Subject: Palletizing station for the end of a carton line

Hello,

We build packing lines for food and household goods plants. Our customers still stack cartons by hand at the end of the line, and we want to offer them a palletizing workstation with a collaborative six-axis arm, its gripper, control cabinet and infeed conveyor. We expect to build 200 a year.

The arm should carry 25 kg at its flange, gripper included, and reach 1800 mm. Cartons are plain card, 480 x 235 x 155 mm and up to 20 kg. They arrive from our line about 715 mm above the floor, six a minute. They go onto two pallets of 1200 x 1000 x 130 mm, which trucks draw out at the front. Stacks reach 2400 mm above the floor, pallet included.

Everything, pallets included, has to stand within 3.0 m width and 3.8 m depth. With two empty pallets and a carton it should weigh under 600 kg. Plants rearrange their halls, so a forklift with 120 x 40 mm forks must be able to move the station, and we can't bolt it to the floor.

There is 220 V single phase for 1500 W, and shop air at 6 bar, up to 400 l/min. The halls are dusty with some splashing, so the arm needs IP54. People walk up without a fence; please work to ISO 10218. Some customers bring their own tools, so the tool face must be ISO 9409-1-80-6-M8. Plants run two shifts, and a worn arm joint should be exchanged on site.

We aim to sell the station below 40,000 euros.

Our works cuts, forms, welds, machines and assembles. Suppliers nearby cast, forge, mould, extrude, press, print, coat and build electronics.

Regards,
Head of product, packing lines

# The design

**Reaching the far corner, from floor layer to 2400 mm**

1. *Arm lengths.* Links of 860 and 805 mm and a 135 mm wrist offset give 1800 mm. The pallets stand 10 mm from a 670 mm wide base. The far carton's centre is then 1335 mm from the column, and the wrist must stand 1191 mm out and 272 mm above the carton's top.

2. *A column that lifts 600 mm.* The two links span 1665 mm.
   - A fixed column with its top at 1050 mm needs 1828 mm for the top layer.
   - One fixed at 1650 mm needs 1784 mm for the floor layer.
   - One halfway needs 1612 mm, and 1647 mm once the carton is raised 50 mm over its neighbours, so the elbow is nearly straight.
   - With the lift, the top corner needs 1428 mm and the bottom one 1396 mm.

**Six joints from three sizes**

3. *Torque.* At full stretch the payload asks 25 x 9.81 x 1.8 = 441 N m of J2. With the arm's own weight the estimate is 745 N m, and 335 N m for J3.

| Joint | Motor x ratio x 0.75 | Rated | Gear's peak |
|---|---|---|---|
| J1, J2 | 6.8 x 160 | 815 N m | 1147 N m |
| J3 | 4.4 x 120 | 395 N m | 802 N m |
| J4 to J6 | 0.9 x 100, limited by the gear | 64 N m | 107 N m |

   With the tool down, J4 holds 25 x 9.81 x 0.135 = 33 N m plus the wrist's weight. J2's brake holds 6.5 x 160 = 1040 N m.

4. *Shared modules.* Six tailored joints would save some weight. The price aim decides for three sizes: J1 equals J2, and the three wrists are alike. Each module has a frameless 48 V motor, a one-stage strain wave gear, a crossed roller bearing, a brake, encoders and a drive board. Radial screws join it to the next link, so a worn module can be exchanged.

5. *Links.* The upper arm is a 110 x 4 mm tube of 6061-T6. Where it is bored to 103 mm, J2's peak gives 1147 N m / 30,200 mm³ = 38 N/mm². The ends are bonded over 60 mm, with four dowels at each end that align the link while the glue cures.

**Holding the column up, straight and quiet**

6. *Drive.* Lift tube, arm and load weigh about 134 kg, or 1.3 kN. A 25 x 5 mm ball screw with a 2:1 belt and a 2.4 N m servo could push 5.4 kN; the drive is rated at 2.7 kN. A ball screw runs back under load, so a 4 N m brake sits on the screw itself and holds without the belt.

7. *Guides.* Four carriages run on two size 25 rails. A 600 mm stroke under the 880 mm roof leaves only 86 mm between carriage centres: 745 / (2 x 0.086) = 4.3 kN each at rest. The rail seats are milled in a plate that is screwed, not welded, into its stand, so no weld draws them.

8. *Screw alignment.* A gimbal ring joins tube and ball nut by four pivots in holes 0.5 mm too large. Drilling tolerances suffice, and nothing cocks the nut.

**Standing unbolted between two pallets**

9. *Base.* Feet under the side tubes alone would stand 285 mm from the column axis. Without conveyor, pallets and carton the station weighs at least 430 kg, which gives 430 x 9.81 x 0.285 = 1.2 kN m, hardly above J2's peak. A 1344 mm rear beam puts two feet 540 mm out, behind the pallets. The tipping edge is then 414 mm away, which gives 1.7 kN m. Bars slide out of this beam behind the bays. Fork pockets are 132 x 52 mm inside.

**Gripping card that leaks**

10. *Six 60 mm cups and two ejectors.* A sideways stop at 14 m/s² asks 20 x 9.81 + 20 x 14 / 0.5 = 756 N. At 55 kPa the cups hold about 810 N. Porous card needs a factor of two, so the controller holds every swing and stop to 5 m/s²: 196 + 200 = 396 N. In a power cut that is missed: without a backup battery for controller and stop relay, the brakes stop the arm harder. The battery's charge and wiring are to be worked out. Card leaks an estimated 1.9 l/min per kPa, or 105 l/min; two ejectors draw 110. Twice 396 N is 792 N, so the factor holds only if the 55 kPa do, and the leak is to be measured on real cartons. An electric pump of that flow would take too much of the 5 kg left for the gripper. The air valves are open without power, so a power cut leaves the cups their vacuum. That the carton stays on isn't shown: a stop at 14 m/s² would take 756 of the estimated 810 N, so the battery must first soften it.

**Finding the carton, and keeping hands out**

11. *Conveyor.* A drum motor leaves only its cable beside the frame. One sensor stops the carton; a second, 400 mm away, ranges its side, so no guides or end stop are needed. Guards close both return-side nips to 4 or 5 mm.

12. *People.* Contact is sensed from motor current and the twist between two encoder rings, which saves torque sensors. The stop relay ramps arm and lift down, then cuts their drives after 1 s. At 5 m/s² a stop from the cycle plan's 1.6 m/s takes about 250 mm, so laser scanners round the station must stop the arm before anyone is within reach.

**Wires and air through turning joints**

13. Power and bus wires run through the hollow shafts, loose in PTFE liners, so that each twists by itself. The arm cable loops inside the cabinet and climbs the lift tube. The 8 mm air hose doesn't fit the bores with the wires, and runs outside in four holders.

**Making 200 a year**

- Joint housings, arm foot and forearm bend: sand-cast A356, then machined. This volume doesn't repay die-casting tools, and milling from solid wastes most of the block. The housings' gear and motor seats are bored from one turned band.
- Flanges, shafts, link tubes and their ends, tool head, gripper adapter, hanger pins, idler drum: turned; motor shafts also hardened and ground.
- Base and lift tube: sawn steel section, welded. Stand, deck and plates: laser cut, and milled where rails and carriages sit and at the stand back's screwed edges.
- Cabinet, slider bed, tail guard, brackets: laser cut, and bent where folded.
- Nut plate, gimbal ring, belt case, heat bridges, column cap, acetal collar and pendant hanger: milled.
- Conveyor frame and manifold: sawn aluminium profile.
- Joint caps: moulded PC-ABS, drafted for a plain two-part mould. Light ring: turned acrylic.
- Drive and tool boards: from the electronics supplier.
- Bought: gears, motors, bearings, brakes, encoders, rails, ball screw, servo, controller, pendant, safety relay, cups, ejectors, drum motor, belt, sensors.

**Assembly and service**

1. Weld the base; fit feet and bars.
2. Build stand, lift drive and lift tube; bolt the column down and lower the deck over it.
3. Fit the electrics, then lower the cabinet over the column.
4. Build each joint on the bench, then the arm from foot to flange.
5. Fit the top plate, bolt the arm on and plug it in through the foot's bay.
6. Add gripper, side panels and pendant; set conveyor and pallets in place.

For service, the stator lifts out with the rear flange and bares the gear's screws. The side panels unhook once their screws are out.

**Check against the brief**

- 25 kg at 1800 mm, gripper included: not shown yet. At rest J3 takes 335 of 395 N m by estimate, but J2 takes 745 of 815, too close for estimated weights and an assumed efficiency of 0.75. The arm is to be weighed and J2's torque measured; if they fall short, the links must get lighter or J2 stronger. A 25 kg carton plus gripper would exceed J2's rating. With an 8 mm plate and a plain 20 mm bore in the adapter, the gripper's parts would add up to 5.3 kg, too much beside a 20 kg carton. The plate is 6 mm, which saves 0.4 kg, and the adapter is bored to 40 mm above its screws, which saves 0.1. That makes 4.8 kg, and leaves 0.2 for hoses and plugs; to be weighed.
- 2400 mm stack: met for reach, with 1428 of 1665 mm used at the far corner. The turning shoulder passes a full stack with only about 10 mm to spare, so the arm's paths between two full stacks are to be tested.
- Six cartons a minute: missed by the present cycle plan, and to be tested once that is shortened. The lift's 75 mm/s is too slow to follow every carton: 1020 mm in a cycle would take 13.6 s. So it is set once a layer and stands still while cartons move. Even from its top the carton on the belt needs only 1203 of 1665 mm. For the floor layer, approach, lifting, swing and lowering take 0.5 + 0.8 + 1.8 + 1.4 = 4.5 s of the 10. For the top layer the carton must rise 1.48 m instead of 0.2; at the lowering's 0.56 m/s that makes 0.5 + 2.6 + 1.8 + 0.1 = 5.0 s. The rest is for ramps, gripping and the way back. But the plan goes back by its rest pose, in 0.8 + 2.7 + 2.7 + 1.2 = 7.4 s, which makes 11.9 s for the floor layer. A direct way back must replace it.
- Width and depth: met, 2.69 and 3.39 m.
- Mass: to be weighed. The parts add up to roughly 570 kg with a 12 kg carton, or 578 with the heaviest. That leaves 22 kg for air tank, battery and scanners.
- Forks: met for base, cabinet and arm, 6 mm play a side; the conveyor stands loose and is moved separately. Infeed height: met, 714 mm.
- Unbolted stance: met at rest; hard swings to be tested, with point 10's 5 m/s² as their limit. Whether the station also stands through the brakes' harder stop in a power cut is to be worked out.
- 220 V, 1500 W: met by a limit in the controller. The arm's supply alone could take 48 x 30 = 1440 W, and twice that for 3 s, so the controller caps the arm at 20 A, peaks included. At an estimated 90 % efficiency that is 48 x 20 / 0.9 = 1067 W. Lift and drum motor add 1300 x 0.075 + 85 = 183 W, and the 24 V supply 60 / 0.9 = 67 W: 1317 W, which leaves 183 W for tool, sensors and losses. The cap may slow the cycle.
- Air: met, 320 l/min.
- IP54 and two-shift wear: to be tested.
- Work without a fence to ISO 10218: missed, as nothing yet stops the arm before someone is within reach. The scanners' number, places and distance are to be worked out, since full stacks hide whoever stands behind them.
- Tool face: met for bolt circle, threads, 50 mm recess, pin and rim. Turned flush with the 96 mm tool head, the flange wouldn't fit a tool that centres on the standard's 100 mm rim, so it stands out 2 mm all round. Joint exchange on site: to be tested. A module comes off by its radial screws, but the wires must be threaded through the new one and their plugs fitted again.
- Price: not costed. Shared joints, sand castings, flat laser parts and drilled gimbal holes serve it; scanners, battery and air tank count against it.

Trade-offs: one uncovered cup drops the vacuum below the grip signal, and losing shop air loses the carton. An air tank and pressure switch must let the arm set it down first; until then this is missed. For the top layer, lifting, swing and lowering take 4.5 s, or 24 l of air at 320 l/min. Between the regulator's 6 bar and the ejectors' 5, that asks for a tank of at least 24 l. What the hose's own pressure loss adds, and where the tank goes, are to be worked out. With one cup uncovered, the other five hold about 490 N at 40 kPa, short of point 10's 792; how the arm then sets the carton down must be settled too. The wrist can't hold a 20 kg carton sideways continuously (20 x 9.81 x 0.35 = 69 N m). The outside hose has slack for J2 and J5 only as far as cabinet and gripper let them turn.

**Cartons that can still fall on people**

The model that follows has no scanners, no air tank with its pressure switch and no backup battery. They hold up its release.

design.py (build123d, millimetres) builds the pieces and their assembly, and ends with product, the parts list, where each made piece names the folder of its shop programs. Part 1 of 6:

FILE: design.py
"""Cobot palletizing workstation: a 25 kg, 1800 mm six-axis arm on a lifting column, with cabinet, base, gripper and conveyor."""

import math
from collections import defaultdict
from dataclasses import dataclass, replace
from functools import cache

from build123d import *


# ---------------------------------------------------------------- Sizes: arm

SHOULDER_HEIGHT, UPPER_ARM, ELBOW_OFFSET, FOREARM, FLANGE_OFFSET = 235, 860, 198, 805, 130
POSE = {"J1": 0, "J2": 26, "J3": -121, "J4": 17, "J5": 0, "J6": -8}  # degrees from the upright arm
TRAVEL = {"J1": 360, "J2": 360, "J3": 160, "J4": 360, "J5": 360, "J6": 360}  # each way
GAP = 1  # between two housings that turn on each other
SLIP, EASY, BOND, TIGHT = 0.04, 0.05, 0.2, 0.01  # on diameters: pilots, link spigots, glued laps, bearing seats
H7 = 0.02  # the middle of a housing bore's tolerance
DOWEL_PLAY = 0.1  # in link tubes, tool flange and gripper adapter, whose dowels are pressed into the other piece
LEAD = 0.5  # lead-in chamfers
BOARD_T, CAP_WALL, BAND_T, SEAL_CORD = 1.6, 2, 0.8, 1.5
SHAFT_FLAT, RING_W, BUSH_W, LEAD_BUSH_W, SHIELD_RECESS = 0.8, 3, 8, 5, 0.3
CLIP_END, SPRING_GAP, SPRING_T = 4, 1.2, 0.3  # the motor shaft beyond its wave generator; the rear bearing's wave spring
BEARING_CLIP, BEARING_CLIP_ROOM = (28.6, 1.5), 2  # DIN 471 circlip between lip seal and front bearing of the large joints: groove, thickness
HEAD_W, HEAD_L, HEAD_H, HEAD_PITCH = 8, 22, 8, 16  # encoder read head
PLUG_PEGS = (-4.15, 47.4), 16, 3  # of the motor's Mega-Fit socket: middle, pitch, diameter
PILLAR_ANGLE, MOTOR_LEAD_ANGLE, BRAKE_LEAD_ANGLE = 60, 120, 240  # from the branch
POST_ANGLE, LINER_WALL, LINER_TIGHT, BUS_NOTCH, BUS_GROMMET_H, TIE_HORN = 45, 0.5, 0.1, (14, 8), 6, (3, 13)
BRIDGE_X, BRIDGE_Y, BRIDGE_T, BRIDGE_STEP, GAP_PAD_T = (-16, 22), (22, 43.5, 46, 61), 5, 3, 0.5  # y: tip, end of the pad, foot, back


@dataclass(frozen=True)
class JointSize:
    """One size of joint module. Z runs from the output face to the cap, and the branch to the next link along +X."""

    name: str
    neck_d: float  # barrel at the output, and the branch
    belly_d: float
    tail_d: float
    front: float  # output face to the branch's axis
    length: float
    branch: float  # barrel's axis to the branch's mouth
    blend: float
    register: float  # length of the turned band at the output, on which the housing is chucked for its gear and motor seats
    cap: tuple  # height, diameter at the top, edge radius
    socket: tuple  # diameter, depth
    link_screws: tuple  # thread, length, count, distance from the mouth
    output: tuple  # output flange: recess diameter, web
    roller: tuple  # crossed roller bearing: bore, race, outside, width
    case_screws: tuple  # thread, circle and length: 8 in the roller bearing's outer ring
    spline_screws: tuple  # 16 in the circular spline
    hub_screws: tuple  # 6 in the inner ring
    cup_screws: tuple  # 8 in the flexspline, grade 12.9; their friction carries 1.4 times the peak torque or more
    cup: tuple  # flexspline: boss diameter, boss height, cup diameter
    spline: tuple  # circular spline: outside, from z, to z
    shaft: tuple  # motor shaft: journal, bore, rotor seat
    clip: tuple  # DIN 471 circlip: groove, thickness
    bearing: tuple  # inner ring's outside, inside of the outer ring with its shields, outside, width
    seal: tuple  # outside, width
    motor: tuple  # outside, bore, stack, end windings
    posts: tuple  # 3 on the stator: thread, circle, diameter, screw length
    rear: tuple  # rear bore, flange thickness, screw thread, screw length
    tube: tuple  # output shaft: outside, journals, bore
    brake: tuple  # outside, height, screw circle, screw length
    ring_d: float  # encoder rings
    board: tuple  # diameter, pillar circle, lower pillar, upper pillar
    lead_r: float  # where the motor's leads come up
    leads: tuple  # their AWG size, their current at the motor's rated torque, and their hole
    ratio: int
    torque: tuple  # N m: the motor's rated torque through the gear at 75 %, and the gear's repeated peak
    speed: int  # the rated torque holds to 55 % of it; above that the drive weakens the field, and the power stays

    roller_end = property(lambda j: GAP + j.roller[3])
    front_bearing = property(lambda j: j.spline[2] + j.seal[1] + 1 + BEARING_CLIP_ROOM * (j.kind == "Large"))
    stack_from = property(lambda j: j.front_bearing + j.bearing[3] + 1)
    stack_to = property(lambda j: j.stack_from + j.motor[2])
    front_flange_to = property(lambda j: j.stack_from - j.motor[3] - 1)
    front_rim_to = property(lambda j: j.front_flange_to - j.spline_screws[0])
    rear_bearing = property(lambda j: j.stack_to + 1)
    rear_from = property(lambda j: j.stack_to + j.motor[3] + 2)
    rear_to = property(lambda j: j.rear_from + j.rear[1])
    brake_to = property(lambda j: j.rear_to + j.brake[1])
    wave_from = property(lambda j: j.spline[1] + 2)
    shaft_from = property(lambda j: j.wave_from - CLIP_END)
    pilot_to = property(lambda j: j.roller_end + 5)
    shaft_to = property(lambda j: j.brake_to + 1 + RING_W)
    tube_to = property(lambda j: j.shaft_to + 1 + RING_W)
    board_z = property(lambda j: j.rear_to + j.board[2])
    pillar_top = property(lambda j: j.board_z + BOARD_T + j.board[3])
    cap_seat = property(lambda j: j.tail_d - 6)
    cap_lip = property(lambda j: j.cap_seat - 0.5)
    room_d = property(lambda j: j.socket[0] - 8)
    kind = property(lambda j: "Small" if j.shaft[0] == 20 else "Large")  # shoulder and elbow share their large parts


SHOULDER = JointSize(
    "Shoulder", neck_d=160, belly_d=170, tail_d=165, front=109, length=202, branch=108, blend=6, register=20, cap=(18, 140, 6),
    socket=(144, 22), link_screws=(6, 20, 12, 11), output=(118, 10), roller=(32, 116, 146, 24),
    case_screws=(6, 132, 30), spline_screws=(6, 128, 40), hub_screws=(8, 96, 25), cup_screws=(10, 56, 45),
    cup=(72, 14, 115), spline=(140, 58, 82),
    shaft=(30, 23, 35), clip=(27.6, 1.5), bearing=(35.4, 35.9, 47, 9), seal=(42, 5), motor=(142, 88, 28, 6), posts=(4, 132, 8, 16), rear=(156, 7, 3, 12),
    tube=(22, 20, 16), brake=(90, 22, 81, 25), ring_d=38, board=(120, 106, 28, 37), lead_r=51, leads=(12, 23, 16), ratio=160, torque=(815, 1147), speed=120)
ELBOW = JointSize(
    "Elbow", neck_d=140, belly_d=150, tail_d=147, front=104, length=185, branch=100, blend=6, register=20, cap=(14, 140, 10),
    socket=(126, 20), link_screws=(6, 16, 12, 10.5), output=(104, 8), roller=(26, 100, 126, 20),
    case_screws=(5, 114, 25), spline_screws=(5, 114, 35), hub_screws=(6, 82, 20), cup_screws=(10, 50, 40),
    cup=(64, 14, 102), spline=(124, 53, 73),
    shaft=(30, 23, 35), clip=(27.6, 1.5), bearing=(35.4, 35.9, 47, 9), seal=(42, 5), motor=(126, 80, 19, 6), posts=(4, 116, 8, 16), rear=(139, 7, 3, 12),
    tube=(22, 20, 16), brake=(90, 22, 81, 25), ring_d=38, board=(120, 106, 28, 37), lead_r=51, leads=(16, 15, 12), ratio=120, torque=(395, 802), speed=150)
WRIST = JointSize(
    "Wrist", neck_d=96, belly_d=104, tail_d=100, front=67, length=122, branch=67, blend=4, register=12, cap=(13, 94, 8),
    socket=(84, 15), link_screws=(4, 12, 12, 7), output=(68, 5), roller=(16, 66, 86, 14),
    case_screws=(3, 77, 16), spline_screws=(3, 62, 25), hub_screws=(4, 54, 12), cup_screws=(5, 24, 25),
    cup=(32, 9, 52), spline=(70, 33, 46),
    shaft=(20, 15, 23), clip=(18, 1.2), bearing=(23.8, 24.3, 32, 7), seal=(30, 4), motor=(72, 42, 14, 4), posts=(3, 65, 5.5, 12), rear=(86, 5, 3, 12),
    tube=(14, 13, 10), brake=(56, 14, 49, 16), ring_d=26, board=(82, 68, 17, 25), lead_r=32.5, leads=(20, 5, 12), ratio=100, torque=(64, 107), speed=180)
# The forearm's root bears nearly the elbow's moment, and so has a deeper socket and larger screws than its far end
FORE_ROOT = replace(WRIST, name="Forearm", socket=(84, 30), link_screws=(6, 16, 12, 11.5), output=(62, 5))

FOOT_D, FOOT_RIM, FOOT_FLARE, FOOT_WAIST_D = 246, 14, 90, 161.4
FOOT_HOLLOW_D, FOOT_BOSS_D = 184, 44
FOOT_SLOT_L, FOOT_SLOT_R, FOOT_SLOT_DEPTH = 10, 3.5, 9  # in the sole, for the second dowel
FOOT_H = SHOULDER_HEIGHT - SHOULDER.front - GAP
FOOT_CIRCLE, FOOT_POCKET_D = 210, 28
BAY_W, BAY_H, BAY_BACK, BAY_CHEEK = 96, 82, 58, 9  # connector bay in the foot
BAY_WINDOW, BAY_SCREWS, BAY_GASKET_T = (56, 40), (76, 56), 1

UPPER_TUBE_D, UPPER_TUBE_WALL, FORE_TUBE_D, FORE_TUBE_WALL = 110, 4, 85, 3.5
ROOT_D, ROOT_H, NECK_H = 168, 24, 36  # the collars at the two ends of the upper arm
TUBE_LAP, LAP_PIN = 60, (6, 8)
UPPER_SEAT, FORE_SEAT, LAP_WALL = 103, 79, 5.5  # the bored ends of the two tubes
UPPER_TUBE_L = UPPER_ARM - SHOULDER.branch - ELBOW.branch - 2 * GAP - ROOT_H - NECK_H
BEND_DROP, BEND_REACH, BEND_WALL = ELBOW_OFFSET - ELBOW.front, 135, 8  # the forearm's cast bend
# Its sections: the inside and the outside of the bend (along the forearm, toward the elbow joint), and the width
BEND_ROWS = [((70, 72), (-70, 72), 140), ((70.5, 67), (-69, 41), 139), ((73, 61), (-60, 4), 135), ((77, 56), (-37, -29), 128),
             ((83, 52), (-1, -49), 118), ((91, 50), (40, -54), 107), ((102, 48.5), (79, -51), 99), ((115, 48), (115, -48), 96)]
FORE_TUBE_L = FOREARM - BEND_REACH - WRIST.branch - 2 * GAP
SPACER_T, SMALL_SPACER_T, TOOL_SPACER_T = 20, 15, 5
AIR_HOSE_D, STRAP_W, STRAP_T, STRAP_GRIP, HOSE_OFF = 8, 16, 1.5, 0.2, 8  # the air hose, its holders, and its distance from the tubes
UPPER_STRAPS, FORE_STRAPS = (330, 640), {220: -165, 480: -70}  # from the shoulder's and the elbow's axis, and the turn of the eye

TOOL_FACE = FLANGE_OFFSET - WRIST.front
TOOL_FLANGE_T, LIGHT_W = 12, 10
TOOL_RIM_D, TOOL_CIRCLE, TOOL_PILOT_D, TOOL_PILOT_H, TOOL_PIN_D = 100, 80, 50, 6, 8  # ISO 9409-1-80-6-M8
LIGHT_SEAT_D, TOOL_BORE, TOOL_BOARD_D, TOOL_BOARD_CIRCLE, TOOL_PILLAR = 86, 68, 66, 57, 6
TOOL_SOCKET_Z, TOOL_SOCKET_ANGLE, TOOL_BOSS_H, TOOL_DOWEL = -25, 150, 2, (4, 12)
TOOL_FLOOR, TOOL_RECESS_D, LIGHT_ANGLE = 11, 65, 22
TOOL_BOARD_Z = TOOL_FLOOR + TOOL_PILLAR
LIGHT_Z = TOOL_BOARD_Z + BOARD_T + 0.2  # the windows are level with the side-view lamps on the board's rim

# ---------------------------------------------------------------- Sizes: gripper

ADAPTER_H, ADAPTER_D, ADAPTER_FLANGE, ADAPTER_BORE, ADAPTER_CIRCLE = 62, 58, 10, 30, 44
GRIP_W, GRIP_L, GRIP_T = 220, 350, 6
CUP_X, CUP_PITCH, CUP_D, CUP_H = 80, 147, 60, 26
HOLDER_D, HOLDER_H, HOLDER_PORT = 52, 48, (38, 30)  # the port: off the stem, and under the plate
MANIFOLD_W, MANIFOLD_H, MANIFOLD_BORE, MANIFOLD_PITCH = 36, 34, 9, 14  # vacuum in the upper bore, compressed air in the lower
MANIFOLD_PORTS, MANIFOLD_SENSOR_Y, MANIFOLD_INLET_Y = (-109, 38, 109), -45, -61
ELBOW_OFF, ELBOW_ARM, INLET_ARM, PORT_SEAL = 12, 16, 42, (8, 17, 7)  # the push-in elbows, and the seal under each ejector
EJECTOR_AT, EJECTOR_SIZE = (31, 90), (86, 36, 32)
VALVE_AT, VALVE_SIZE = (-49, 152), (36, 30, 28)
FILTER_SIZE = (60, 30, 28)
FILTER_AT = (VALVE_AT[0] + (VALVE_SIZE[0] + FILTER_SIZE[0]) / 2, VALVE_AT[1])
SPLITTER_AT, SPLITTER_SIZE = (-51, 0), (28, 120, 18)
PORT_Z = 16

# ---------------------------------------------------------------- Sizes: base

BASE_W, BASE_FRONT, BASE_REAR, BASE_BOTTOM, BASE_H = 670, -765, 560, 55, 150
BASE_TOP, BASE_MID = BASE_BOTTOM + BASE_H, BASE_BOTTOM + BASE_H / 2
FRAME_TUBE_W, FRAME_WALL, FRAME_R, END_CAP_T = 100, 5, 8, 3
BEAM_L, BEAM_W = 1344, 120
BEAM_Y, SIDE_X = BASE_REAR - BEAM_W / 2, (BASE_W - FRAME_TUBE_W) / 2
BAR_W, BAR_H, BAR_WALL, BAR_OUT, BAR_IN, BAR_PITCH, BAR_PLUG = 40, 100, 3, 495, 300, 38, 5
SLEEVE_W, SLEEVE_H, SLEEVE_WALL = 50, 110, 3
BAR_PLAY, WINDOW_PLAY = (SLEEVE_W - BAR_W) / 2 - SLEEVE_WALL, 1  # a side, for the seams and tolerances of EN 10219 sections
BAR_LOCK_L, FOOT_PAD_T = 90, 4
FORK_W, FORK_H, FORK_WALL, FORK_Z, FORK_Y = 140, 60, 4, 98, (-420, 290)
SEAT_W, SEAT_T = 530, 20
FEET = [(side * x, y) for x, y in ((SIDE_X, -610), (540, BEAM_Y)) for side in (1, -1)]
PALLET_SENSOR_Y, PALLET_SENSOR_Z = -180, 112
DECK_T, DECK_INSET = 8, 18
DECK_Z = BASE_TOP + DECK_T
DECK_SCREW_Y = (-640, -290, 60, 410)
PALLET_W, PALLET_L, PALLET_H, PALLET_GAP = 1000, 1200, 130, 10
PALLET_RUNNER, PALLET_DECK, PALLET_WINDOW, PALLET_WINDOW_PITCH, PALLET_SOLE = 150, 45, 280, 580, 25

# ---------------------------------------------------------------- Sizes: column (heights as lowered)

LIFT_STROKE, LIFT_RAISED, COLUMN_TOP = 600, 120, 1050
COLUMN_W, COLUMN_WALL, COLUMN_R, COLUMN_CAP_T, PLATE_T = 140, 8, 15, 35, 20
COLLAR_W, COLLAR_H, COLLAR_R, COLLAR_EDGE = 168, 30, 12, 1.5
COLLAR_PLATE_W, COLLAR_PLATE_T, COLLAR_SCREWS = 184, 6, (78, 45)
COLLAR_WINDOW = (COLUMN_W + 4, COLUMN_W + 4, COLUMN_R)
# The lift's mechanism
COLUMN_BOTTOM, COLUMN_END = 140, COLUMN_TOP - PLATE_T - COLUMN_CAP_T
COLUMN_BORE, COLUMN_CIRCLE = 64, 104
STAND_W, STAND_FRONT, STAND_REAR, STAND_Z, STAND_TOP = 364, -200, 162, BASE_BOTTOM + PLATE_T, 865
STAND_BOLTS = [(x, y) for x in (-130, 130) for y in (-170, -100, -30, 40)]
BACK_W, RIB_T, RIB_FOOT, RIB_KNEE, RIB_TOP = 320, 8, 270, 400, 70
BACK_FOOT_X, RIB_SCREW_Z, BEAD_ROOM = (-135, -45, 45, 135), range(120, STAND_TOP, 100), 10
SLIDE_W, SLIDE_H, SLIDE_Z, SLIDE_SEAT, SLIDE_SEAT_X = 284, 170, 85, 1, 86
SLIDE_Y = COLUMN_W / 2 + PLATE_T - SLIDE_SEAT
RAIL_X, RAIL_W, RAIL_H, RAIL_L, RAIL_Z, RAIL_PITCH, RAIL_SEAT = 112, 23, 22, 780, 80, 60, (32, 2)
CARRIAGE_W, CARRIAGE_L, CARRIAGE_H, CARRIAGE_HOLES = 48, 84, 40, 35
RAIL_Y = SLIDE_Y + CARRIAGE_H
BACK_Y = RAIL_Y - RAIL_SEAT[1]
BACK_MID, RIB_X = BACK_Y + PLATE_T / 2, BACK_W / 2 + RIB_T
BUFFER_D, BUFFER_H, BUFFER_Y, STOP_T, STOP_FRONT = 16, 10, 81, 10, 73
LIMIT_GAP, LIMIT_Z = 2, (SLIDE_Z + 2, SLIDE_Z + SLIDE_H + LIFT_STROKE - 2)  # set by their gap to trip at the buffers
NUT_PLATE_Z, NUT_D, NUT_CIRCLE, NUT_PLATE = 225, 40, 51, (70, 80, 9)
GIMBAL_GAP, GIMBAL_PIN, SHOULDER_SCREW, PIVOT_PLAY = 2, (10, 30), (12, 12), 0.5
PIVOT_Z = NUT_PLATE_Z + PLATE_T / 2
CHEEK_W, CHEEK_T, CHEEK_TAIL = 24, 8, 10
SCREW_D, SCREW_LEAD, SCREW_TOP = 25, 5, 890
CASE_W, CASE_FRONT, CASE_REAR, CASE_H, CASE_ROOF, CASE_WALL = 124, -185, 60, 50, 10, 16
CASE_TOP = STAND_Z + CASE_H
SUPPORT_HOLE, SUPPORT_CIRCLE, SUPPORT_H = 50, 70, 52
LIFT_BRAKE_D, LIFT_BRAKE_H, LIFT_BRAKE_CIRCLE, LIFT_BRAKE_PILLAR, KEY_W = 114, 22, 100, 55, 6
LIFT_BRAKE_Z = CASE_TOP + LIFT_BRAKE_PILLAR
BRAKE_HUB_Z = (CASE_TOP + SUPPORT_H, LIFT_BRAKE_Z + LIFT_BRAKE_H)
SERVO_Y, SERVO_W, SERVO_L, SERVO_PILOT, SERVO_CIRCLE = -133.6, 80, 160, 70, 90
PULLEY_D, PINION_D, PULLEY_Z, DRIVE_BELT_W = 76.4, 38.2, 82, 15
MOTOR_PLATE_L, MOTOR_PLATE_T, MOTOR_PLATE_SCREWS, MOTOR_SLIDE = 100, 12, 50, 5
LOOP_X, LOOP_Y, LOOP_Z, CABLE_SLOT = -82, (30, -140), (195, 520), (32, 56, 262)  # arm cable and air hose: moving and fixed end
ARM_CABLE_D, LOOP_APART, CONDUIT_D, CONDUIT_Z = 10, 17, 35, (310, 900)
PLUG_WAY_D, GLAND_PLATE, GLAND_SCREWS = 32, (58, 42, 8), 46  # slot, conduit and top plate let the cable's plug through
AIR_UNION_AT = (25, 965)
CONDUIT_X = COLUMN_WALL + (CONDUIT_D - COLUMN_W) / 2

# ---------------------------------------------------------------- Sizes: cabinet

CAB_W, CAB_FRONT, CAB_REAR, CAB_TOP, CAB_T = 540, -595, 208, 880, 2
LEDGE_Z, LEDGE_REAR, LEDGE_R, SLOPE_REAR, SLOPE_R = 780, -476, 45, -392, 30
LEAN_Z, LEAN_Y = 660, 183
CAB_FLANGE, CAB_BOLT_X, FRAME_W, FRAME_T = 28, (-230, 230), 25, 6
PANEL_LIFT, PANEL_EDGE, PANEL_NOTCH, PANEL_NOTCH_Y = 4, 15, (24, 5), (-235, 50)
PANEL_STUD_Y, PANEL_STUD_Z, PANEL_STUD_D, PANEL_DROP = (-370, 40), CAB_TOP - 19, (6, 10), 6  # neck and head
PANEL_SCREWS = [*((CAB_FRONT + PANEL_EDGE, z) for z in (230, 460, 690)), *((CAB_REAR - PANEL_EDGE, z) for z in (230, 440, 650)),
                *((y, z) for y in (-320, -60) for z in (230, CAB_TOP - PANEL_EDGE))]
BUTTON_X, BUTTON_Y, BUTTON_HOLE = (-75, -25, 25, 75), -517, 22.5
SWITCH_AT, SWITCH_WINDOW = (-356, 711), 64
SWITCH_W, SWITCH_BRACKET_W, SWITCH_BRACKET_T = 72, 80, 4
PENDANT_W, PENDANT_H, PENDANT_T, PENDANT_Z, PENDANT_OFF = 290, 222, 36, 611, 58
SCREEN_W, SCREEN_H, SCREEN_AT, KEYS_X = 212, 166, (-19, -8), 116
HANGER_W, HANGER_H, HANGER_T, HANGER_Z, HANGER_SCREWS = 224, 132, 16, 636, (120, 106)
HANGER_R, HANGER_RIM, HANGER_EDGE = 46, 28, 3
HOOK_X, HOOK_Z, HOOK_D, HOOK_STEPS = 98, 646, (20, 8, 14), (4.3, 10)  # shank, neck and head
HOOK_CONE, CORD_LOOPS, CORD_PITCH = 3, 6, 6.4
# Behind the side panels and on the rear wall
PANEL_Y, PANEL_W, PANEL_TOP, PANEL_T, PANEL_FOOT = -215, 440, 800, 3, 35
STAY_Z, STAY_H, STAY_X, STAY_PITCH, STAY_Y, STAY_SLOT = 708, 44, 204, 24, (45, 85), 6
DIN_Z, DIN_FROM, DIN_TO = 660, -100, 212
DIN_UNITS = {"Inlet terminals": (199, 18, 56, 46), "Breaker": (170, 36, 82, 70), "Terminal block": (112, 76, 56, 46), "Contactor": (50, 45, 70, 74),
             "Conveyor terminals": (16, 18, 56, 46), "Supply": (-18, 40, 90, 100), "Safety relay": (-66, 45, 100, 112)}  # x, width, height, depth
EARTH_BAR_AT, EARTH_BAR_SIZE, EARTH_PITCH = (165, 765), (90, 10, 12), 9
DRIVE_AT, DRIVE_SIZE = (-165, 660), (56, 150, 160)
CONTROLLER_Y, CONTROLLER_SIZE = -415, (390, 275, 252)
VENT_W, FAN_DEPTH, FAN_AT, INLET_AT = 125, 42, (190, 575), (CONTROLLER_Y, 350)  # air comes in by the service panel at the controller, and leaves at the far rear corner
REAR_SOCKETS = {"Power inlet": (225, 450, 28), "Conveyor socket": (-205, 320, 20), "Air regulator": (-215, 600, 20)}  # x, z, hole
SENSOR_SOCKETS, SENSOR_SOCKET_D = [(-240, 280), (225, 280)], 16
PENDANT_SOCKET = (60, 530)
GROMMETS = {"arm": (LOOP_X, 578), "mains": (120, 540), "servo": (25, 510), "left": (-160, 500), "right sensors": (150, 300), "left sensors": (-150, 300)}
GROMMET_D, TIE_MOUNT_H = 34, 5

# ---------------------------------------------------------------- Sizes: conveyor

CONVEYOR_X, CONVEYOR_FRONT, CONVEYOR_L, CONVEYOR_W, CONVEYOR_H = -38, 620, 2000, 590, 720
SIDE_RAIL_W, SIDE_RAIL_H, RAIL_CAP_T = 40, 80, 3
LEG_W, LEG_BOTTOM, BRACE_Z, TIE_W, TIE_Z = 50, 45, 120, 30, 612
LEG_X, LEG_Y = (CONVEYOR_W - SIDE_RAIL_W) / 2, CONVEYOR_L / 2 - RAIL_CAP_T - LEG_W / 2
LEG_TOP, INSIDE_X = CONVEYOR_H - SIDE_RAIL_H, CONVEYOR_W / 2 - SIDE_RAIL_W
DRUM_D, DRUM_L, DRUM_Y, DRUM_Z, BELT_W, BELT_T = 80, 484, 955, 672, 480, 2
CROWN, CROWN_L = 1, 100  # both drums taper at their ends, which centres the belt
TAKE_UP, TAKE_UP_X, END_PLATE_T = 8, 246, 5  # the tail axle's travel each way, and its pull screws
TAIL_Y = DRUM_Y - TAKE_UP
NIP_GAP, NIP_GUARD_T, NIP_GUARD_SCREWS = 4, 3, (-200, 0, 200)
BELT_Z = DRUM_Z + DRUM_D / 2 + BELT_T
SLOT_Z = CONVEYOR_H - 20
AXLE_D, AXLE_BAR, AXLE_FLATS, IDLER_WALL, HUB_W = 17, 20, 13.5, 3, 20
AXLE_PLAY = 0.5  # at each end of the two drums' axles
BRACKET_T, BRACKET_SCREWS = 5, (60, 95)
BED_L, BED_FLANGE, BED_SCREW_Y = 1660, 26, (-750, -250, 250, 750)
GUARD_L, GUARD_T, GUARD_EAR, GUARD_SCREWS = 200, 1.5, 12, 140  # the pan under the tail drum's nip
LEAD_ELBOW_L, LEAD_BUSH_Y = 60, 150 - DRUM_Y  # the drum motor's lead
CARTON_SIZE, CARTON_AT = (235, 480, 155), (-50, 1090)
BELT_COAST, EYE_PITCH = 25, 400
EYE_Y = CARTON_AT[1] - CARTON_SIZE[1] / 2 + BELT_COAST
CARTON_PLACED, CARTON_RISE = (960, -405), 200  # its place on the pallet, and its height over the belt on the way

# ---------------------------------------------------------------- Features that many pieces share

PITCH = {2.5: 0.45, 3: 0.5, 4: 0.7, 5: 0.8, 6: 1, 8: 1.25, 10: 1.5, 12: 1.75, 16: 2}
CLEARANCE = {2.5: 2.9, 3: 3.4, 4: 4.5, 5: 5.5, 6: 6.6, 8: 9, 10: 11, 12: 13.5, 16: 17.5}
HEAD_D = {2.5: 4.5, 3: 5.5, 4: 7, 5: 8.5, 6: 10, 8: 13, 10: 16, 12: 18}
DRILL_POINT, TWIST_DRILL_POINT = 140, 118
ON_PLANE, QUARTER = (Align.CENTER, Align.CENTER, Align.MIN), Rot(0, 0, 90)
FACING = {"+Z": Rot(0, 0, 0), "-Z": Rot(180, 0, 0), "+X": Rot(0, 90, 0), "-X": Rot(0, -90, 0), "+Y": Rot(-90, 0, 0), "-Y": Rot(90, 0, 0)}


@dataclass
class Holes:
    """A pattern of like holes. Each spot lies on the face, with its Z pointing out of the piece."""

    name: str
    spots: list
    d: float
    depth: float
    through: bool = True
    pitch: float = 0
    reamed: bool = False
    counterbore: tuple = ()  # diameter, depth
    countersink: float = 0  # diameter
    screw: float = 0
    tip: float = DRILL_POINT

    @property
    def drill_d(self):
        return round(20 * (self.d - self.pitch - 0.2 * self.reamed)) / 20

    @property
    def drill_depth(self):
        return self.depth if self.through else self.depth + 3 * self.pitch + self.reamed

    @property
    def seats(self):
        """Where the screws' heads come to lie."""
        sunk = self.counterbore[1] if self.counterbore else max(self.countersink / 2 - 1.12 * self.screw, 0)
        return [spot * Pos(0, 0, -sunk) for spot in self.spots]

    @property
    def threads(self):
        return [{"male": False, "d": self.d, "pitch": self.pitch, "from": point(spot), "to": point(spot, 0, 0, -self.depth)} for spot in self.spots]


def tapped(name, spots, thread, depth, through=False, pitch=0, tip=DRILL_POINT):
    return Holes(name, spots, thread, depth, through, pitch or PITCH[thread], tip=tip)


def clear(name, spots, thread, depth, sunk=0):
    return Holes(name, spots, CLEARANCE[thread], depth, counterbore=(HEAD_D[thread] + 1, sunk) if sunk else (), screw=thread)


def countersunk(name, spots, thread, depth, sunk=0.2):
    return Holes(name, spots, CLEARANCE[thread], depth, countersink=2.24 * thread + 2 * sunk, screw=thread)


def point(frame, x=0, y=0, z=0):
    return [round(v, 4) for v in (frame * Pos(x, y, z)).position]


def way(frame, x=0, y=0, z=1):
    return [round(v, 7) for v in (frame * Pos(x, y, z)).position - frame.position]


def at(facing, *points):
    return [Pos(*p) * FACING[facing] for p in points]


def circle(diameter, count, z, facing="+Z", start=0):
    return [Rot(0, 0, start + 360 * k / count) * Pos(diameter / 2, 0, z) * FACING[facing] for k in range(count)]


def section(*corners):
    """Half the section of a turned piece, through corners (diameter, z), or (diameter, z, chamfer); a negative chamfer is a radius."""
    with BuildSketch(Plane.XZ) as half:
        with BuildLine():
            Polyline([(c[0] / 2, c[1]) for c in corners], close=True)
        make_face()
        for d, z, size in (c for c in corners if len(c) == 3):
            corner = half.vertices().sort_by_distance((d / 2, z, 0))[0]
            chamfer(corner, size) if size > 0 else fillet(corner, -size)
    return half.sketch


def turn(*corners, mode=Mode.ADD):
    revolve(section(*corners), Axis.Z, mode=mode)


def ring(bore, outside, z0, z1, mode=Mode.ADD):
    turn((bore, z0), (outside, z0), (outside, z1), (bore, z1), mode=mode)


def block(x0, x1, y0, y1, z0, z1, mode=Mode.ADD):
    with Locations(((x0 + x1) / 2, (y0 + y1) / 2, (z0 + z1) / 2)):
        Box(abs(x1 - x0), abs(y1 - y0), abs(z1 - z0), mode=mode)


def boss(spots, d, height, mode=Mode.ADD):
    with Locations(*spots):
        Cylinder(d / 2, height, align=ON_PLANE, mode=mode)


def slab(plane, width, height, radius, thickness, centre=(0, 0), mode=Mode.ADD):
    with BuildSketch(plane) as outline, Locations(centre):
        RectangleRounded(width, height, radius) if radius else Rectangle(width, height)
    extrude(outline.sketch, thickness, mode=mode)


def box_tube(plane, width, height, wall, radius, length, centre=(0, 0)):
    slab(plane, width, height, radius, length, centre)
    slab(plane, width - 2 * wall, height - 2 * wall, radius - wall, length, centre, Mode.SUBTRACT)


def hexagon(across, z0, z1, mode=Mode.ADD):
    with BuildSketch(Plane.XY.offset(z0)) as outline:
        RegularPolygon(across / 2, 6, major_radius=False)
    extrude(outline.sketch, z1 - z0, mode=mode)


def drill(*patterns):
    for holes in patterns:
        mouth = [(holes.d, 0)]
        if holes.counterbore:
            wide, deep = holes.counterbore
            mouth = [(wide, 0), (wide, -deep), (holes.d, -deep)]
        elif holes.countersink:
            mouth = [(holes.countersink, 0), (holes.d, (holes.d - holes.countersink) / 2)]
        floor = [(0, -holes.depth)]
        if not holes.through:
            core = [(holes.drill_d, -holes.depth), (holes.drill_d, -holes.drill_depth)] if holes.drill_d < holes.d else []
            floor = [*core, (0, -holes.drill_depth - holes.drill_d / 2 / math.tan(math.radians(holes.tip / 2)))]
        with BuildPart() as tool:
            turn((0, 0.5), (mouth[0][0] + bool(holes.countersink), 0.5), *mouth, (holes.d, -holes.depth), *floor)
        with Locations(*holes.spots):
            add(tool.part, mode=Mode.SUBTRACT)


# ---------------------------------------------------------------- Standard parts


def make_screw(standard, d, length):
    """ISO 4762 socket cap, ISO 7380 button head or ISO 10642 countersunk screw."""
    tip = [(0, -length), (0.8 * d, -length), (d, 0.1 * d - length)]
    with BuildPart() as screw:
        if standard == "ISO4762":
            top, key = d, 0.8 * d
            turn(*tip, (d, 0), (HEAD_D[d], 0), (HEAD_D[d], top, 0.1 * d), (0, top))
        elif standard == "ISO7380":
            top, key, head = 0.55 * d, 0.6 * d, (1.9 if d < 6 else 1.75) * d
            turn(*tip, (d, 0), (head, 0), (head, 0.15 * d), (0.85 * d, top), (0, top))
        else:
            top, key = 0, 0.6 * d
            turn(*tip, (d, -0.62 * d), (2.24 * d, 0), (0, 0))
        hexagon(key, top - 0.4 * d, top, Mode.SUBTRACT)
    return screw.part


def make_hexagon_screw(d, length, across, height):
    with BuildPart() as screw:
        turn((0, 0), (d, 0), (d, -length, 0.6), (0, -length))
        hexagon(across, 0, height)
    return screw.part


def make_nut(d, across, height):
    with BuildPart() as nut:
        hexagon(across, 0, height)
        Hole(d / 2)
    return nut.part


def make_pin(d, length):
    with BuildPart() as pin:
        turn((0, 0), (d, 0, 0.1 * d), (d, length, 0.1 * d), (0, length))
    return pin.part


def make_sleeve(bore, outside, width):
    """Bearing rings, bushes and bands."""
    with BuildPart() as sleeve:
        ring(bore, outside, 0, width)
    return sleeve.part


def make_pillar(length, thread=3, across=5.5, depth=5):
    """Hexagon pillar, with a stud below and a thread above."""
    with BuildPart() as pillar:
        hexagon(across, 0, length)
        ring(0, thread, -depth, 0)
        ring(0, thread, length - depth, length, Mode.SUBTRACT)
    return pillar.part


# ---------------------------------------------------------------- Joint modules


def branch_frame(j):
    """Where the spigot of the next link sits in a housing's branch."""
    return Location(Plane((j.branch + GAP, 0, j.front), x_dir=(0, 0, 1), z_dir=(1, 0, 0)))


def link_spots(j, diameter, frame=Location()):
    count, down = j.link_screws[2:]
    return [frame * spot for spot in circle(diameter, count, -GAP - down, "+X", 180 / count)]


def socket_holes(j, frame=Location()):
    return countersunk("link screws", [spot * QUARTER for spot in link_spots(j, j.neck_d, frame)], j.link_screws[0], (j.neck_d - j.socket[0]) / 2 + 1, sunk=0.5)


def spigot_holes(j):
    return tapped("link screws", link_spots(j, j.socket[0]), j.link_screws[0], (j.socket[0] - j.output[0]) / 2 + 2.5, tip=TWIST_DRILL_POINT)


def cut_socket(j, frame=Location()):
    """The seat that takes a spigot, with its ring of radial screws."""
    d, depth = j.socket
    with BuildPart() as seat:
        turn((0, -GAP), (d + 2 * LEAD, -GAP), (d, -GAP - LEAD), (d, -GAP - depth), (0, -GAP - depth))
    with Locations(frame):
        add(seat.part, mode=Mode.SUBTRACT)
    drill(socket_holes(j, frame))


def spigot(j):
    """The corners of a spigot's end, from its recess outward."""
    end = -GAP - j.socket[1]
    return (j.output[0], end, LEAD), (j.socket[0] - EASY, end, LEAD)


def roller_spots(j, z):
    return circle(j.case_screws[1], 8, z, "-Z", 22.5)


def spline_spots(j, z):
    return circle(j.spline_screws[1], 16, z, start=11.25)


def rear_spots(j, z):
    return circle((j.motor[0] + j.rear[0]) / 2, 6, z, start=30)


def hub_spots(j, z):
    return circle(j.hub_screws[1], 6, z, "-Z", 30)


def cup_spots(j, z):
    return circle(j.cup_screws[1], 8, z, "-Z", 22.5)


def brake_spots(j, z):
    return circle(j.brake[2], 4, z, start=45)


def pillar_spots(j, z):
    return circle(j.board[1], 3, z, start=PILLAR_ANGLE)


def post_spots(j, z):
    return circle(j.posts[1], 3, z, start=POST_ANGLE)


def bridge_spots(z):
    return at("+Z", *((x, sum(BRIDGE_Y[2:]) / 2, z) for x in (BRIDGE_X[0] + 5, BRIDGE_X[1] - 5)))


def head_frame(j, z):
    return Pos(-(j.ring_d + HEAD_W) / 2 - 0.5, 0, z)


def head_spots(z):
    return at("+Z", (0, HEAD_PITCH / 2, z), (0, -HEAD_PITCH / 2, z))


@cache
def housing_skin(j):
    """A crowned barrel with its branch blended in."""
    with BuildPart() as skin:
        with BuildSketch(Plane.XZ):
            with BuildLine():
                ThreePointArc((-j.neck_d / 2, j.register), (-j.belly_d / 2, j.front), (-j.tail_d / 2, j.length))
                Polyline((-j.tail_d / 2, j.length), (0, j.length), (0, 0), (-j.neck_d / 2, 0), (-j.neck_d / 2, j.register))
            make_face()
        revolve(axis=Axis.Z)
        boss(at("+X", (0, 0, j.front)), j.neck_d, j.branch)
        fillet(skin.edges().filter_by(GeomType.BSPLINE), j.blend)
    return skin.part


def branch_room(j):
    """The cored room in the branch. It leaves a sleeve round gear and motor, and opens behind them for the wires"""
    with BuildPart() as room:
        start = 0.3 * j.rear[0]
        boss(at("+X", (start, 0, j.front)), j.room_d, j.branch - start)
        ring(0, j.rear[0] - 1, 0, j.rear_from, Mode.SUBTRACT)
    return room.part


def front_bore(j):
    """From the output face: the roller bearing's seat, a relief behind its inner ring, the wall round the cup."""
    roller, race, wall_d = j.roller[2] + H7, j.roller[1] + 2, j.cup[2] + 3
    floor = [(race, j.roller_end), (race - 1, j.roller_end + 0.5), (wall_d, j.roller_end + 0.5)] if race > wall_d else [(wall_d, j.roller_end)]
    return [(roller + 2 * LEAD, 0), (roller, LEAD), (roller, j.roller_end), *floor, (wall_d, j.spline[1])]


def rear_bore(j):
    """On from that wall: circular spline, stator, rear flange, the cap's O-ring."""
    seal_d, seal_z = j.cap_lip + 2 * 0.8 * SEAL_CORD, j.length - 1.4 * SEAL_CORD
    spline, motor, rear = (d + H7 for d in (j.spline[0], j.motor[0], j.rear[0]))
    return [(spline, j.spline[1]), (spline, j.stack_from), (motor, j.stack_from),
            (motor, j.rear_from - LEAD), (motor + 2 * LEAD, j.rear_from), (rear, j.rear_from), (rear, j.length - 5),
            (j.cap_seat, j.length - 5), (j.cap_seat, seal_z), (seal_d, seal_z), (seal_d, j.length - LEAD), (seal_d + 0.7, j.length)]


def housing_holes(j):
    thread, spline_thread = j.case_screws[0], j.spline_screws[0]
    return [tapped("roller bearing", roller_spots(j, j.roller_end), thread, 2 * thread + 2),
            tapped("circular spline", spline_spots(j, j.spline[1]), spline_thread, 2 * spline_thread + 3),
            tapped("rear flange", rear_spots(j, j.rear_from), j.rear[2], j.rear[3] - j.rear[1] + 1.5)]


def joint_housing(j):
    with BuildPart() as housing:
        add(housing_skin(j))
        turn((0, 0), *front_bore(j), *rear_bore(j), (0, j.length), mode=Mode.SUBTRACT)
        add(branch_room(j), mode=Mode.SUBTRACT)
        cut_socket(j, branch_frame(j))
        drill(*housing_holes(j))
    return housing.part


def output_flange_holes(j):
    web = j.output[1]
    return [clear("inner ring", hub_spots(j, -web), j.hub_screws[0], web + GAP), clear("flexspline", cup_spots(j, -web), j.cup_screws[0], web + GAP)]


def output_flange(j):
    """Its pilot goes through the roller bearing's inner ring and centres the flexspline."""
    recess, web = j.output
    pilot, hub, bore = j.roller[0] - SLIP, j.roller[1] - 2, j.tube[1]
    with BuildPart() as flange:
        turn((bore, -web, LEAD), (recess, -web), *spigot(j), (j.socket[0] - EASY, -GAP, LEAD), (hub, -GAP), (hub, GAP),
             (pilot, GAP), (pilot, j.pilot_to, LEAD), (bore, j.pilot_to, 0.3))
        drill(*output_flange_holes(j), spigot_holes(j))
    return flange.part


def output_shaft(j):
    """The cable tube, which brings the output's angle back to the encoder."""
    outside, journal, bore = j.tube
    journal, start, tail = journal - SLIP, -j.output[1], j.shaft_to - BUSH_W - 1
    with BuildPart() as shaft:
        turn((bore, start, LEAD), (journal, start, 0.3), (journal, j.pilot_to), (outside, j.pilot_to), (outside, tail),
             (journal, tail), (journal, j.tube_to, 0.3), (bore, j.tube_to, LEAD))
    return shaft.part


def shaft_flats(j):
    """The flats that drive wave generator and brake: their distance from the axis, and from where to where they run."""
    return (j.shaft[0] - 1) / 2 - SHAFT_FLAT, [(j.shaft_from, j.spline[2] - 1), (j.rear_to, j.shaft_to)]


def clip_grooves(j):
    """Each groove's rim, floor and flanks. One circlip holds the wave generator. A large joint has a second, which leads
    the wave generator's thrust into the front bearing while the load drives the gear."""
    clips = [(j.shaft[0] - 1 - SLIP, j.clip, j.wave_from)] + [(j.shaft[0] + TIGHT, BEARING_CLIP, j.front_bearing)] * (j.kind == "Large")
    return [(rim, floor, z - thickness - 0.1, z) for rim, (floor, thickness), z in clips]


def motor_shaft(j, grinding_stock=0, grooved=True):
    journal, bore, seat = j.shaft
    flat, ((start, front), (rear, end)) = shaft_flats(j)
    stub, journal, shoulder = journal - 1 - SLIP, journal + TIGHT + grinding_stock, j.stack_from - 1
    with BuildPart() as shaft:
        turn((bore, start, 0.3), (stub, start, SHAFT_FLAT + 0.2), (stub, front), (journal, front + 1), (journal, shoulder), (seat, shoulder, 0.3),
             (seat, j.rear_bearing, 0.3), (journal, j.rear_bearing), (journal, rear - 1), (stub, rear), (stub, end, 0.3), (bore, end, 0.3))
        for _, floor, near, far in clip_grooves(j) * grooved:
            ring(floor, seat, near, far, Mode.SUBTRACT)
        block(flat, seat, -seat, seat, start, front, Mode.SUBTRACT)
        block(flat, seat, -seat, seat, rear, end, Mode.SUBTRACT)
    return shaft.part


def front_flange_holes(j):
    return [clear("circular spline", spline_spots(j, j.front_rim_to), j.spline_screws[0], j.front_rim_to - j.spline[2])]


def front_flange(j):
    outside, start, hub, seat, top = j.spline[0] - SLIP, j.spline[2], j.bearing[2] + 7, j.bearing[2] + H7, j.stack_from - 1
    step = j.spline_screws[1] - HEAD_D[j.spline_screws[0]] - 2
    with BuildPart() as flange:
        turn((j.seal[0], start, LEAD), (outside, start, 0.3), (outside, j.front_rim_to), (step, j.front_rim_to), (step, j.front_flange_to),
             (hub, j.front_flange_to), (hub, top, LEAD), (seat, top, LEAD), (seat, j.front_bearing), (j.seal[0], j.front_bearing))
        drill(*front_flange_holes(j))
    return flange.part


def rear_flange_holes(j):
    top, thick = j.rear_to, j.rear[1]
    return [clear("housing", rear_spots(j, top), j.rear[2], thick),
            tapped("brake and board", brake_spots(j, top) + pillar_spots(j, top) + bridge_spots(top) * (j.kind == "Large"), 3, thick, through=True),
            Holes("motor leads", circle(2 * j.lead_r, 1, top, start=MOTOR_LEAD_ANGLE), j.leads[2], thick),
            clear("stator", post_spots(j, top), j.posts[0], thick)]


def rear_flange(j):
    """The rear bearing floats in it, against a wave spring. It carries the stator, and lifts that out with it to bare the gear's screws."""
    outside, hub, seat, floor = j.rear[0] - SLIP, j.bearing[2] + 7, j.bearing[2] + H7, j.rear_bearing + j.bearing[3] + SPRING_GAP
    ledge = j.bearing[2] - 5
    with BuildPart() as flange:
        turn((seat, j.rear_bearing, LEAD), (hub, j.rear_bearing, LEAD), (hub, j.rear_from), (outside, j.rear_from, LEAD),
             (outside, j.rear_to, 0.3), (ledge, j.rear_to, 0.3), (ledge, floor), (seat, floor))
        drill(*rear_flange_holes(j))
    return flange.part


def cap_outside(j):
    """The cap as a full body with its three screw wells; its rim stands on z = 0."""
    height, top_d, edge = j.cap
    floor = j.pillar_top - j.length + CAP_WALL
    with BuildPart() as body:
        turn((0, 0), (j.tail_d, 0), (j.tail_d, 1.5), (top_d, height, -edge), (0, height))
        with Locations(*pillar_spots(j, floor)):
            Cone(3.1, 3.4, height - floor, align=ON_PLANE, mode=Mode.SUBTRACT)
    return body.part


def joint_cap(j):
    """Its O-ring lies round the lip and is squeezed radially, so that the screws carry no lasting load."""
    height, top_d, edge = j.cap
    lip, roof, seat = j.cap_lip, height - CAP_WALL, j.pillar_top - j.length
    with BuildPart() as cap:
        add(cap_outside(j))
        turn((0, -3), (lip - 0.2, -3), (lip, 0), (0, 0))
        with BuildPart(mode=Mode.SUBTRACT):
            turn((0, -3), (lip - 3.2, -3), (lip - 3.3, 2), (min(top_d - 2, lip - 3.7), roof, CAP_WALL - edge + 0.5), (0, roof))
            with Locations(*pillar_spots(j, seat)):
                Cone(4.6, 4.9, roof - seat, align=ON_PLANE, mode=Mode.SUBTRACT)
        boss(pillar_spots(j, seat), CLEARANCE[3], CAP_WALL, Mode.SUBTRACT)
    return cap.part


def board_notches(j):
    """Notches in the rim for the wires from branch, motor and brake: angle, distance of the floor from the axis, width."""
    return [(0, j.board[0] / 2 - BUS_NOTCH[1], BUS_NOTCH[0]), (MOTOR_LEAD_ANGLE, j.lead_r - 4, 12), (BRAKE_LEAD_ANGLE, j.lead_r - 2, 8)]


def drive_board(j):
    with BuildPart() as board:
        with BuildSketch() as outline:
            Circle(j.board[0] / 2)
            Circle(j.ring_d / 2 + 1.5, mode=Mode.SUBTRACT)
            with Locations(head_frame(j, 0) * Pos(3, 0)):
                RectangleRounded(HEAD_W + 8, HEAD_L + 2, 1.5, mode=Mode.SUBTRACT)
            for angle, floor, width in board_notches(j):
                with PolarLocations(floor + 15, 1, angle):
                    RectangleRounded(30, width, 3, mode=Mode.SUBTRACT)
            with Locations(*pillar_spots(j, 0)):
                Circle(1.6, mode=Mode.SUBTRACT)
            if j.kind == "Large":
                with Locations(PLUG_PEGS[0]), GridLocations(PLUG_PEGS[1], 0, 2, 1):
                    Circle(PLUG_PEGS[2] / 2, mode=Mode.SUBTRACT)
        extrude(outline.sketch, BOARD_T)
    return board.part


BRIDGE_H = SHOULDER.board[2] - GAP_PAD_T
BRIDGE_HOLES = clear("rear flange", bridge_spots(BRIDGE_H - BRIDGE_STEP), 3, BRIDGE_H - BRIDGE_STEP, sunk=5.5)

def make_heat_bridge():
    """Reaches over the brake to under the power stage, and leads its heat through the rear flange into the housing.
    The step clears the pins of the motor's socket"""
    (tip, pad, foot, back), under, step = BRIDGE_Y, BRIDGE_H - BRIDGE_T, BRIDGE_H - BRIDGE_STEP
    with BuildPart() as bridge:
        with BuildSketch(Plane.YZ.offset(BRIDGE_X[0])):
            Polygon((foot, 0), (back, 0), (back, step), (pad, step), (pad, BRIDGE_H), (tip, BRIDGE_H), (tip, under), (foot, under), align=None)
        extrude(amount=BRIDGE_X[1] - BRIDGE_X[0])
        drill(BRIDGE_HOLES)
    return bridge.part


def make_shoulder_housing(): return joint_housing(SHOULDER)
def make_elbow_housing(): return joint_housing(ELBOW)
def make_wrist_housing(): return joint_housing(WRIST)
def make_shoulder_output_flange(): return output_flange(SHOULDER)
def make_elbow_output_flange(): return output_flange(ELBOW)
def make_wrist_output_flange(): return output_flange(WRIST)
def make_shoulder_output_shaft(): return output_shaft(SHOULDER)
def make_elbow_output_shaft(): return output_shaft(ELBOW)
def make_wrist_output_shaft(): return output_shaft(WRIST)
def make_shoulder_motor_shaft(): return motor_shaft(SHOULDER)
def make_elbow_motor_shaft(): return motor_shaft(ELBOW)
def make_wrist_motor_shaft(): return motor_shaft(WRIST)
def make_shoulder_front_flange(): return front_flange(SHOULDER)
def make_elbow_front_flange(): return front_flange(ELBOW)
def make_wrist_front_flange(): return front_flange(WRIST)
def make_shoulder_rear_flange(): return rear_flange(SHOULDER)
def make_elbow_rear_flange(): return rear_flange(ELBOW)
def make_wrist_rear_flange(): return rear_flange(WRIST)
def make_shoulder_cap(): return joint_cap(SHOULDER)
def make_elbow_cap(): return joint_cap(ELBOW)
def make_wrist_cap(): return joint_cap(WRIST)
def make_large_drive_board(): return drive_board(SHOULDER)
def make_small_drive_board(): return drive_board(WRIST)


# The bought parts of a joint


def outer_ring_holes(j):
    return clear("housing", roller_spots(j, GAP), j.case_screws[0], j.roller[3], sunk=j.case_screws[0] + 0.5)


def make_roller_outer_ring(j):
    _, race, outside, width = j.roller
    middle, groove = GAP + width / 2, width / 10
    with BuildPart() as outer:
        turn((race, GAP), (outside, GAP, 0.3), (outside, j.roller_end, LEAD), (race, j.roller_end),
             (race, middle + groove), (race + 2 * groove, middle), (race, middle - groove))
        drill(outer_ring_holes(j))
    return outer.part


def inner_ring_threads(j):
    return tapped("output flange", hub_spots(j, GAP), j.hub_screws[0], j.roller[3], through=True)


def make_roller_inner_ring(j):
    """With its rollers as one ridge"""
    bore, race, _, width = j.roller
    middle, groove, race = GAP + width / 2, width / 10, race - 0.1
    with BuildPart() as inner:
        turn((bore, GAP, LEAD), (race, GAP), (race, middle - groove),
             (race + 2 * groove, middle), (race, middle + groove), (race, j.roller_end), (bore, j.roller_end))
        drill(inner_ring_threads(j), clear("flexspline", cup_spots(j, GAP), j.cup_screws[0], width))
    return inner.part


def make_bearing_ring(j, outer):
    """A ring of a rotor bearing, with the balls as one ridge in the outer ring"""
    inside, shields, outside, width = j.bearing
    back, face, track = (outside, shields, inside - 0.9) if outer else (j.shaft[0], inside, inside - 1)
    half = (face - track) / 2
    with BuildPart() as race:
        turn((back, 0), (face, 0), (face, width / 2 - half), (track, width / 2), (face, width / 2 + half), (face, width), (back, width))
        for z in (0, width - SHIELD_RECESS) * outer:
            ring(0, outside - 5, z, z + SHIELD_RECESS, Mode.SUBTRACT)
    return race.part


def make_circular_spline(j):
    outside, start, end = j.spline
    with BuildPart() as spline:
        turn((j.cup[2] + 0.2, start), (outside - SLIP, start, LEAD), (outside - SLIP, end), (j.cup[2] + 0.2, end))
        drill(clear("housing", spline_spots(j, end), j.spline_screws[0], end - start))
    return spline.part


def flexspline_threads(j):
    return tapped("output flange", cup_spots(j, j.roller_end), j.cup_screws[0], j.cup[1], through=True)


def make_flexspline(j):
    """The cup and its tapped clamp ring as one piece"""
    boss_d, boss_h, cup_d = j.cup
    start, end = j.roller_end, j.spline[2] - 1
    with BuildPart() as cup:
        turn((j.roller[0], start), (boss_d, start), (boss_d, start + 1.5), (cup_d, start + 1.5, -1.5), (cup_d, end),
             (cup_d - 2, end), (cup_d - 2, start + 2.5), (boss_d, start + 2.5), (boss_d, start + boss_h), (j.roller[0], start + boss_h))
        drill(flexspline_threads(j))
    return cup.part


def keyed_disc(j, outside, z0, z1):
    """A disc whose bore has the motor shaft's flat."""
    bore = j.shaft[0] - 1
    ring(bore, outside, z0, z1)
    block(shaft_flats(j)[0] + SLIP / 2, bore / 2 + 1, -5, 5, z0, z1)


def make_wave_generator(j):
    start, end = j.wave_from, j.spline[2] - 1
    with BuildPart() as wave:
        keyed_disc(j, j.cup[2] - 2.1, start, end)
        for z in (start, end - 1):
            ring(0.78 * j.cup[2], 0.9 * j.cup[2], z, z + 1, Mode.SUBTRACT)
    return wave.part


def make_circlip(groove, thickness):
    with BuildPart() as clip:
        with BuildSketch():
            with Locations((-0.6, 0)):
                Circle(groove / 2 + 2.4)
            with Locations((groove / 2 + 2, 0)):
                RectangleRounded(5, 9, 1.5)
                Rectangle(8, 1.5, mode=Mode.SUBTRACT)
                with GridLocations(0, 5, 1, 2):
                    Circle(1, mode=Mode.SUBTRACT)
            Circle(groove / 2, mode=Mode.SUBTRACT)
        extrude(amount=-thickness)
    return clip.part


def make_wave_spring(j):
    """Four waves, 2.5 high when free. Drawn 0.1 into the bearing and the flange that it presses on."""
    outside = j.bearing[2] - 0.5
    wave = [(x * outside / 2, SPRING_GAP - SPRING_T + 0.1 if k % 2 else -0.1) for k, x in enumerate((-1.01, -0.65, 0, 0.65, 1.01))]
    with BuildPart() as spring:
        with BuildSketch(Plane.XZ):
            Polygon(*wave, *((x, z + SPRING_T) for x, z in reversed(wave)), align=None)
        extrude(amount=outside, both=True)
        ring(outside - 5, outside, -1, 3, Mode.INTERSECT)
    return spring.part


def stator_threads(j):
    return tapped("rear flange", post_spots(j, j.rear_from), j.posts[0], j.posts[3] - j.rear[1] + 2)


def make_stator(j):
    """A stack with twelve wound teeth, and three tapped posts between the coils. It slides into its seat on thermal paste."""
    outside, bore, stack, overhang = j.motor
    with BuildPart() as stator:
        turn((bore, j.stack_from), (outside - SLIP, j.stack_from, 1.5), (outside - SLIP, j.stack_to), (bore, j.stack_to))
        with BuildSketch(Plane.XY.offset(j.stack_from - overhang)), PolarLocations((outside + bore) / 4 - 0.3, 12):
            RectangleRounded((outside - bore) / 2 - 2, bore / 4, bore / 16)
        extrude(amount=stack + 2 * overhang)
        boss(post_spots(j, j.stack_to), j.posts[2], j.rear_from - j.stack_to)
        drill(stator_threads(j))
    return stator.part


def make_rotor(j):
    """A yoke with ten magnets."""
    outside = j.motor[1] - 1.2
    with BuildPart() as rotor:
        ring(j.shaft[2] + SLIP, outside, j.stack_from, j.stack_to)
        with Locations(*circle(outside, 10, j.stack_from)):
            Box(5, 1.5, j.motor[2], align=ON_PLANE, mode=Mode.SUBTRACT)
    return rotor.part


def make_shaft_seal(j):
    outside, width = j.seal
    with BuildPart() as seal:
        ring(j.shaft[0], outside + 0.1, 0, width)
        ring(j.shaft[0] + 2, outside - 3, 0, width - 1.5, Mode.SUBTRACT)
    return seal.part


def brake_threads(j):
    return tapped("encoder head", [head_frame(j, j.brake[1]) * spot for spot in head_spots(0)], 2.5, 5, through=True)


def brake_holes(j):
    return clear("rear flange", brake_spots(j, j.brake[1]), 3, j.brake[1], sunk=3)


def make_brake_body(j):
    """Magnet, springs and armature, with the tab where the coil's leads leave."""
    outside, height, screws, _ = j.brake
    with BuildPart() as brake:
        turn((screws - 6, 0), (outside, 0), (outside, height, LEAD), (j.shaft[0] + 2, height), (j.shaft[0] + 2, 5), (screws - 6, 5))
        with Locations(*circle(2 * j.lead_r - 5, 1, 4, start=BRAKE_LEAD_ANGLE)):
            Box(9, 6, 3, align=ON_PLANE)
        drill(brake_holes(j), brake_threads(j))
    return brake.part


def make_brake_disc(j):
    with BuildPart() as disc:
        keyed_disc(j, j.shaft[0] + 6, 0, 0.2)
        keyed_disc(j, j.brake[2] - 8, 0.2, 4.8)
    return disc.part


HEAD_HOLES = clear("brake", head_spots(HEAD_H), 2.5, HEAD_H)


def make_encoder_head():
    with BuildPart() as head:
        slab(Plane.XY, HEAD_W, HEAD_L, 1, HEAD_H)
        drill(HEAD_HOLES)
    return head.part


def make_gap_pad():
    """0.6 thick, drawn as squeezed."""
    with BuildPart() as pad:
        block(*BRIDGE_X, *BRIDGE_Y[:2], 0, GAP_PAD_T)
    return pad.part


def make_shaft_liner(j):
    """Keeps the wires off the output shaft's bore and both its rims; its mouths are rounded."""
    outside, bore, start, end = j.tube[2] + LINER_TIGHT, j.tube[2] - 2 * LINER_WALL, -j.output[1], j.tube_to + 1.5
    with BuildPart() as liner:
        turn((bore, start - 2, -1.8), (outside + 3, start - 2), (outside + 3, start), (outside, start), (outside, end), (bore, end, -0.45))
    return liner.part


def notch_frame(j):
    """The middle of the grommet in the board's notch toward the branch."""
    return Pos(j.board[0] / 2 - BUS_NOTCH[1] + {"Large": 7, "Small": 4.8}[j.kind], 0, j.board_z + BOARD_T / 2)


def make_bus_grommet(j):
    """Its lips hold it in the board's notch, and it grips the wires."""
    half, bore = {"Large": (7, 8.5), "Small": (4.8, 5)}[j.kind]
    with BuildPart() as grommet:
        slab(Plane.XY.offset(-BUS_GROMMET_H / 2), 2 * half, BUS_NOTCH[0] + 0.1, 3, BUS_GROMMET_H)
        for z in (BOARD_T / 2, -BOARD_T / 2 - 1):
            slab(Plane.XY.offset(z), 2 * half, BUS_NOTCH[0] + 1.5, 3, 1)
        Hole(bore / 2)
    return grommet.part


def horn_frame(j):
    return Pos(-j.board[1] / 2, 0, j.board_z + {"Large": 30, "Small": 21}[j.kind])


def make_tie_horn():
    """Is pushed onto a hexagon pillar; the wires are tied along its horn."""
    d, length = TIE_HORN
    with BuildPart() as horn:
        ring(0, 8.5, -3, 3)
        boss(at("+Y", (2.75, 0, 0)), d, length)
        hexagon(5.45, -3, 3, Mode.SUBTRACT)
    return horn.part


def make_cap_seal(j):
    with BuildPart() as seal:
        Torus((j.cap_lip + SEAL_CORD) / 2, SEAL_CORD / 2)
    return seal.part


def make_band(j):
    """It covers the link screws, and its lip lies in the gap to the next housing. It is 3 % smaller than its seat, and drawn stretched"""
    with BuildPart() as band:
        ring(j.neck_d, j.neck_d + 2 * BAND_T, -GAP - j.link_screws[3] - socket_holes(j).countersink / 2 - 0.5, -0.2)
        ring(j.neck_d - 4, j.neck_d, -GAP, -0.2)
    return band.part


# ---------------------------------------------------------------- Foot, links and tool head

FOOT_SOCKET = Pos(0, 0, FOOT_H + GAP)
FOOT_BOLTS = Holes("foot bolts", circle(FOOT_CIRCLE, 4, FOOT_FLARE, start=45), CLEARANCE[12], FOOT_FLARE, counterbore=(FOOT_POCKET_D, FOOT_FLARE - FOOT_RIM - 2), screw=12)
FOOT_PINS = Holes("dowels", circle(FOOT_CIRCLE, 2, 0, "-Z"), 8, 45, reamed=True)
FOOT_SLOT = FOOT_SLOT_L, FOOT_PINS.d + SLIP, FOOT_SLOT_R, FOOT_SLOT_DEPTH
BAY_FRAME = Pos(0, -BAY_BACK, BAY_H / 2) * FACING["-Y"]
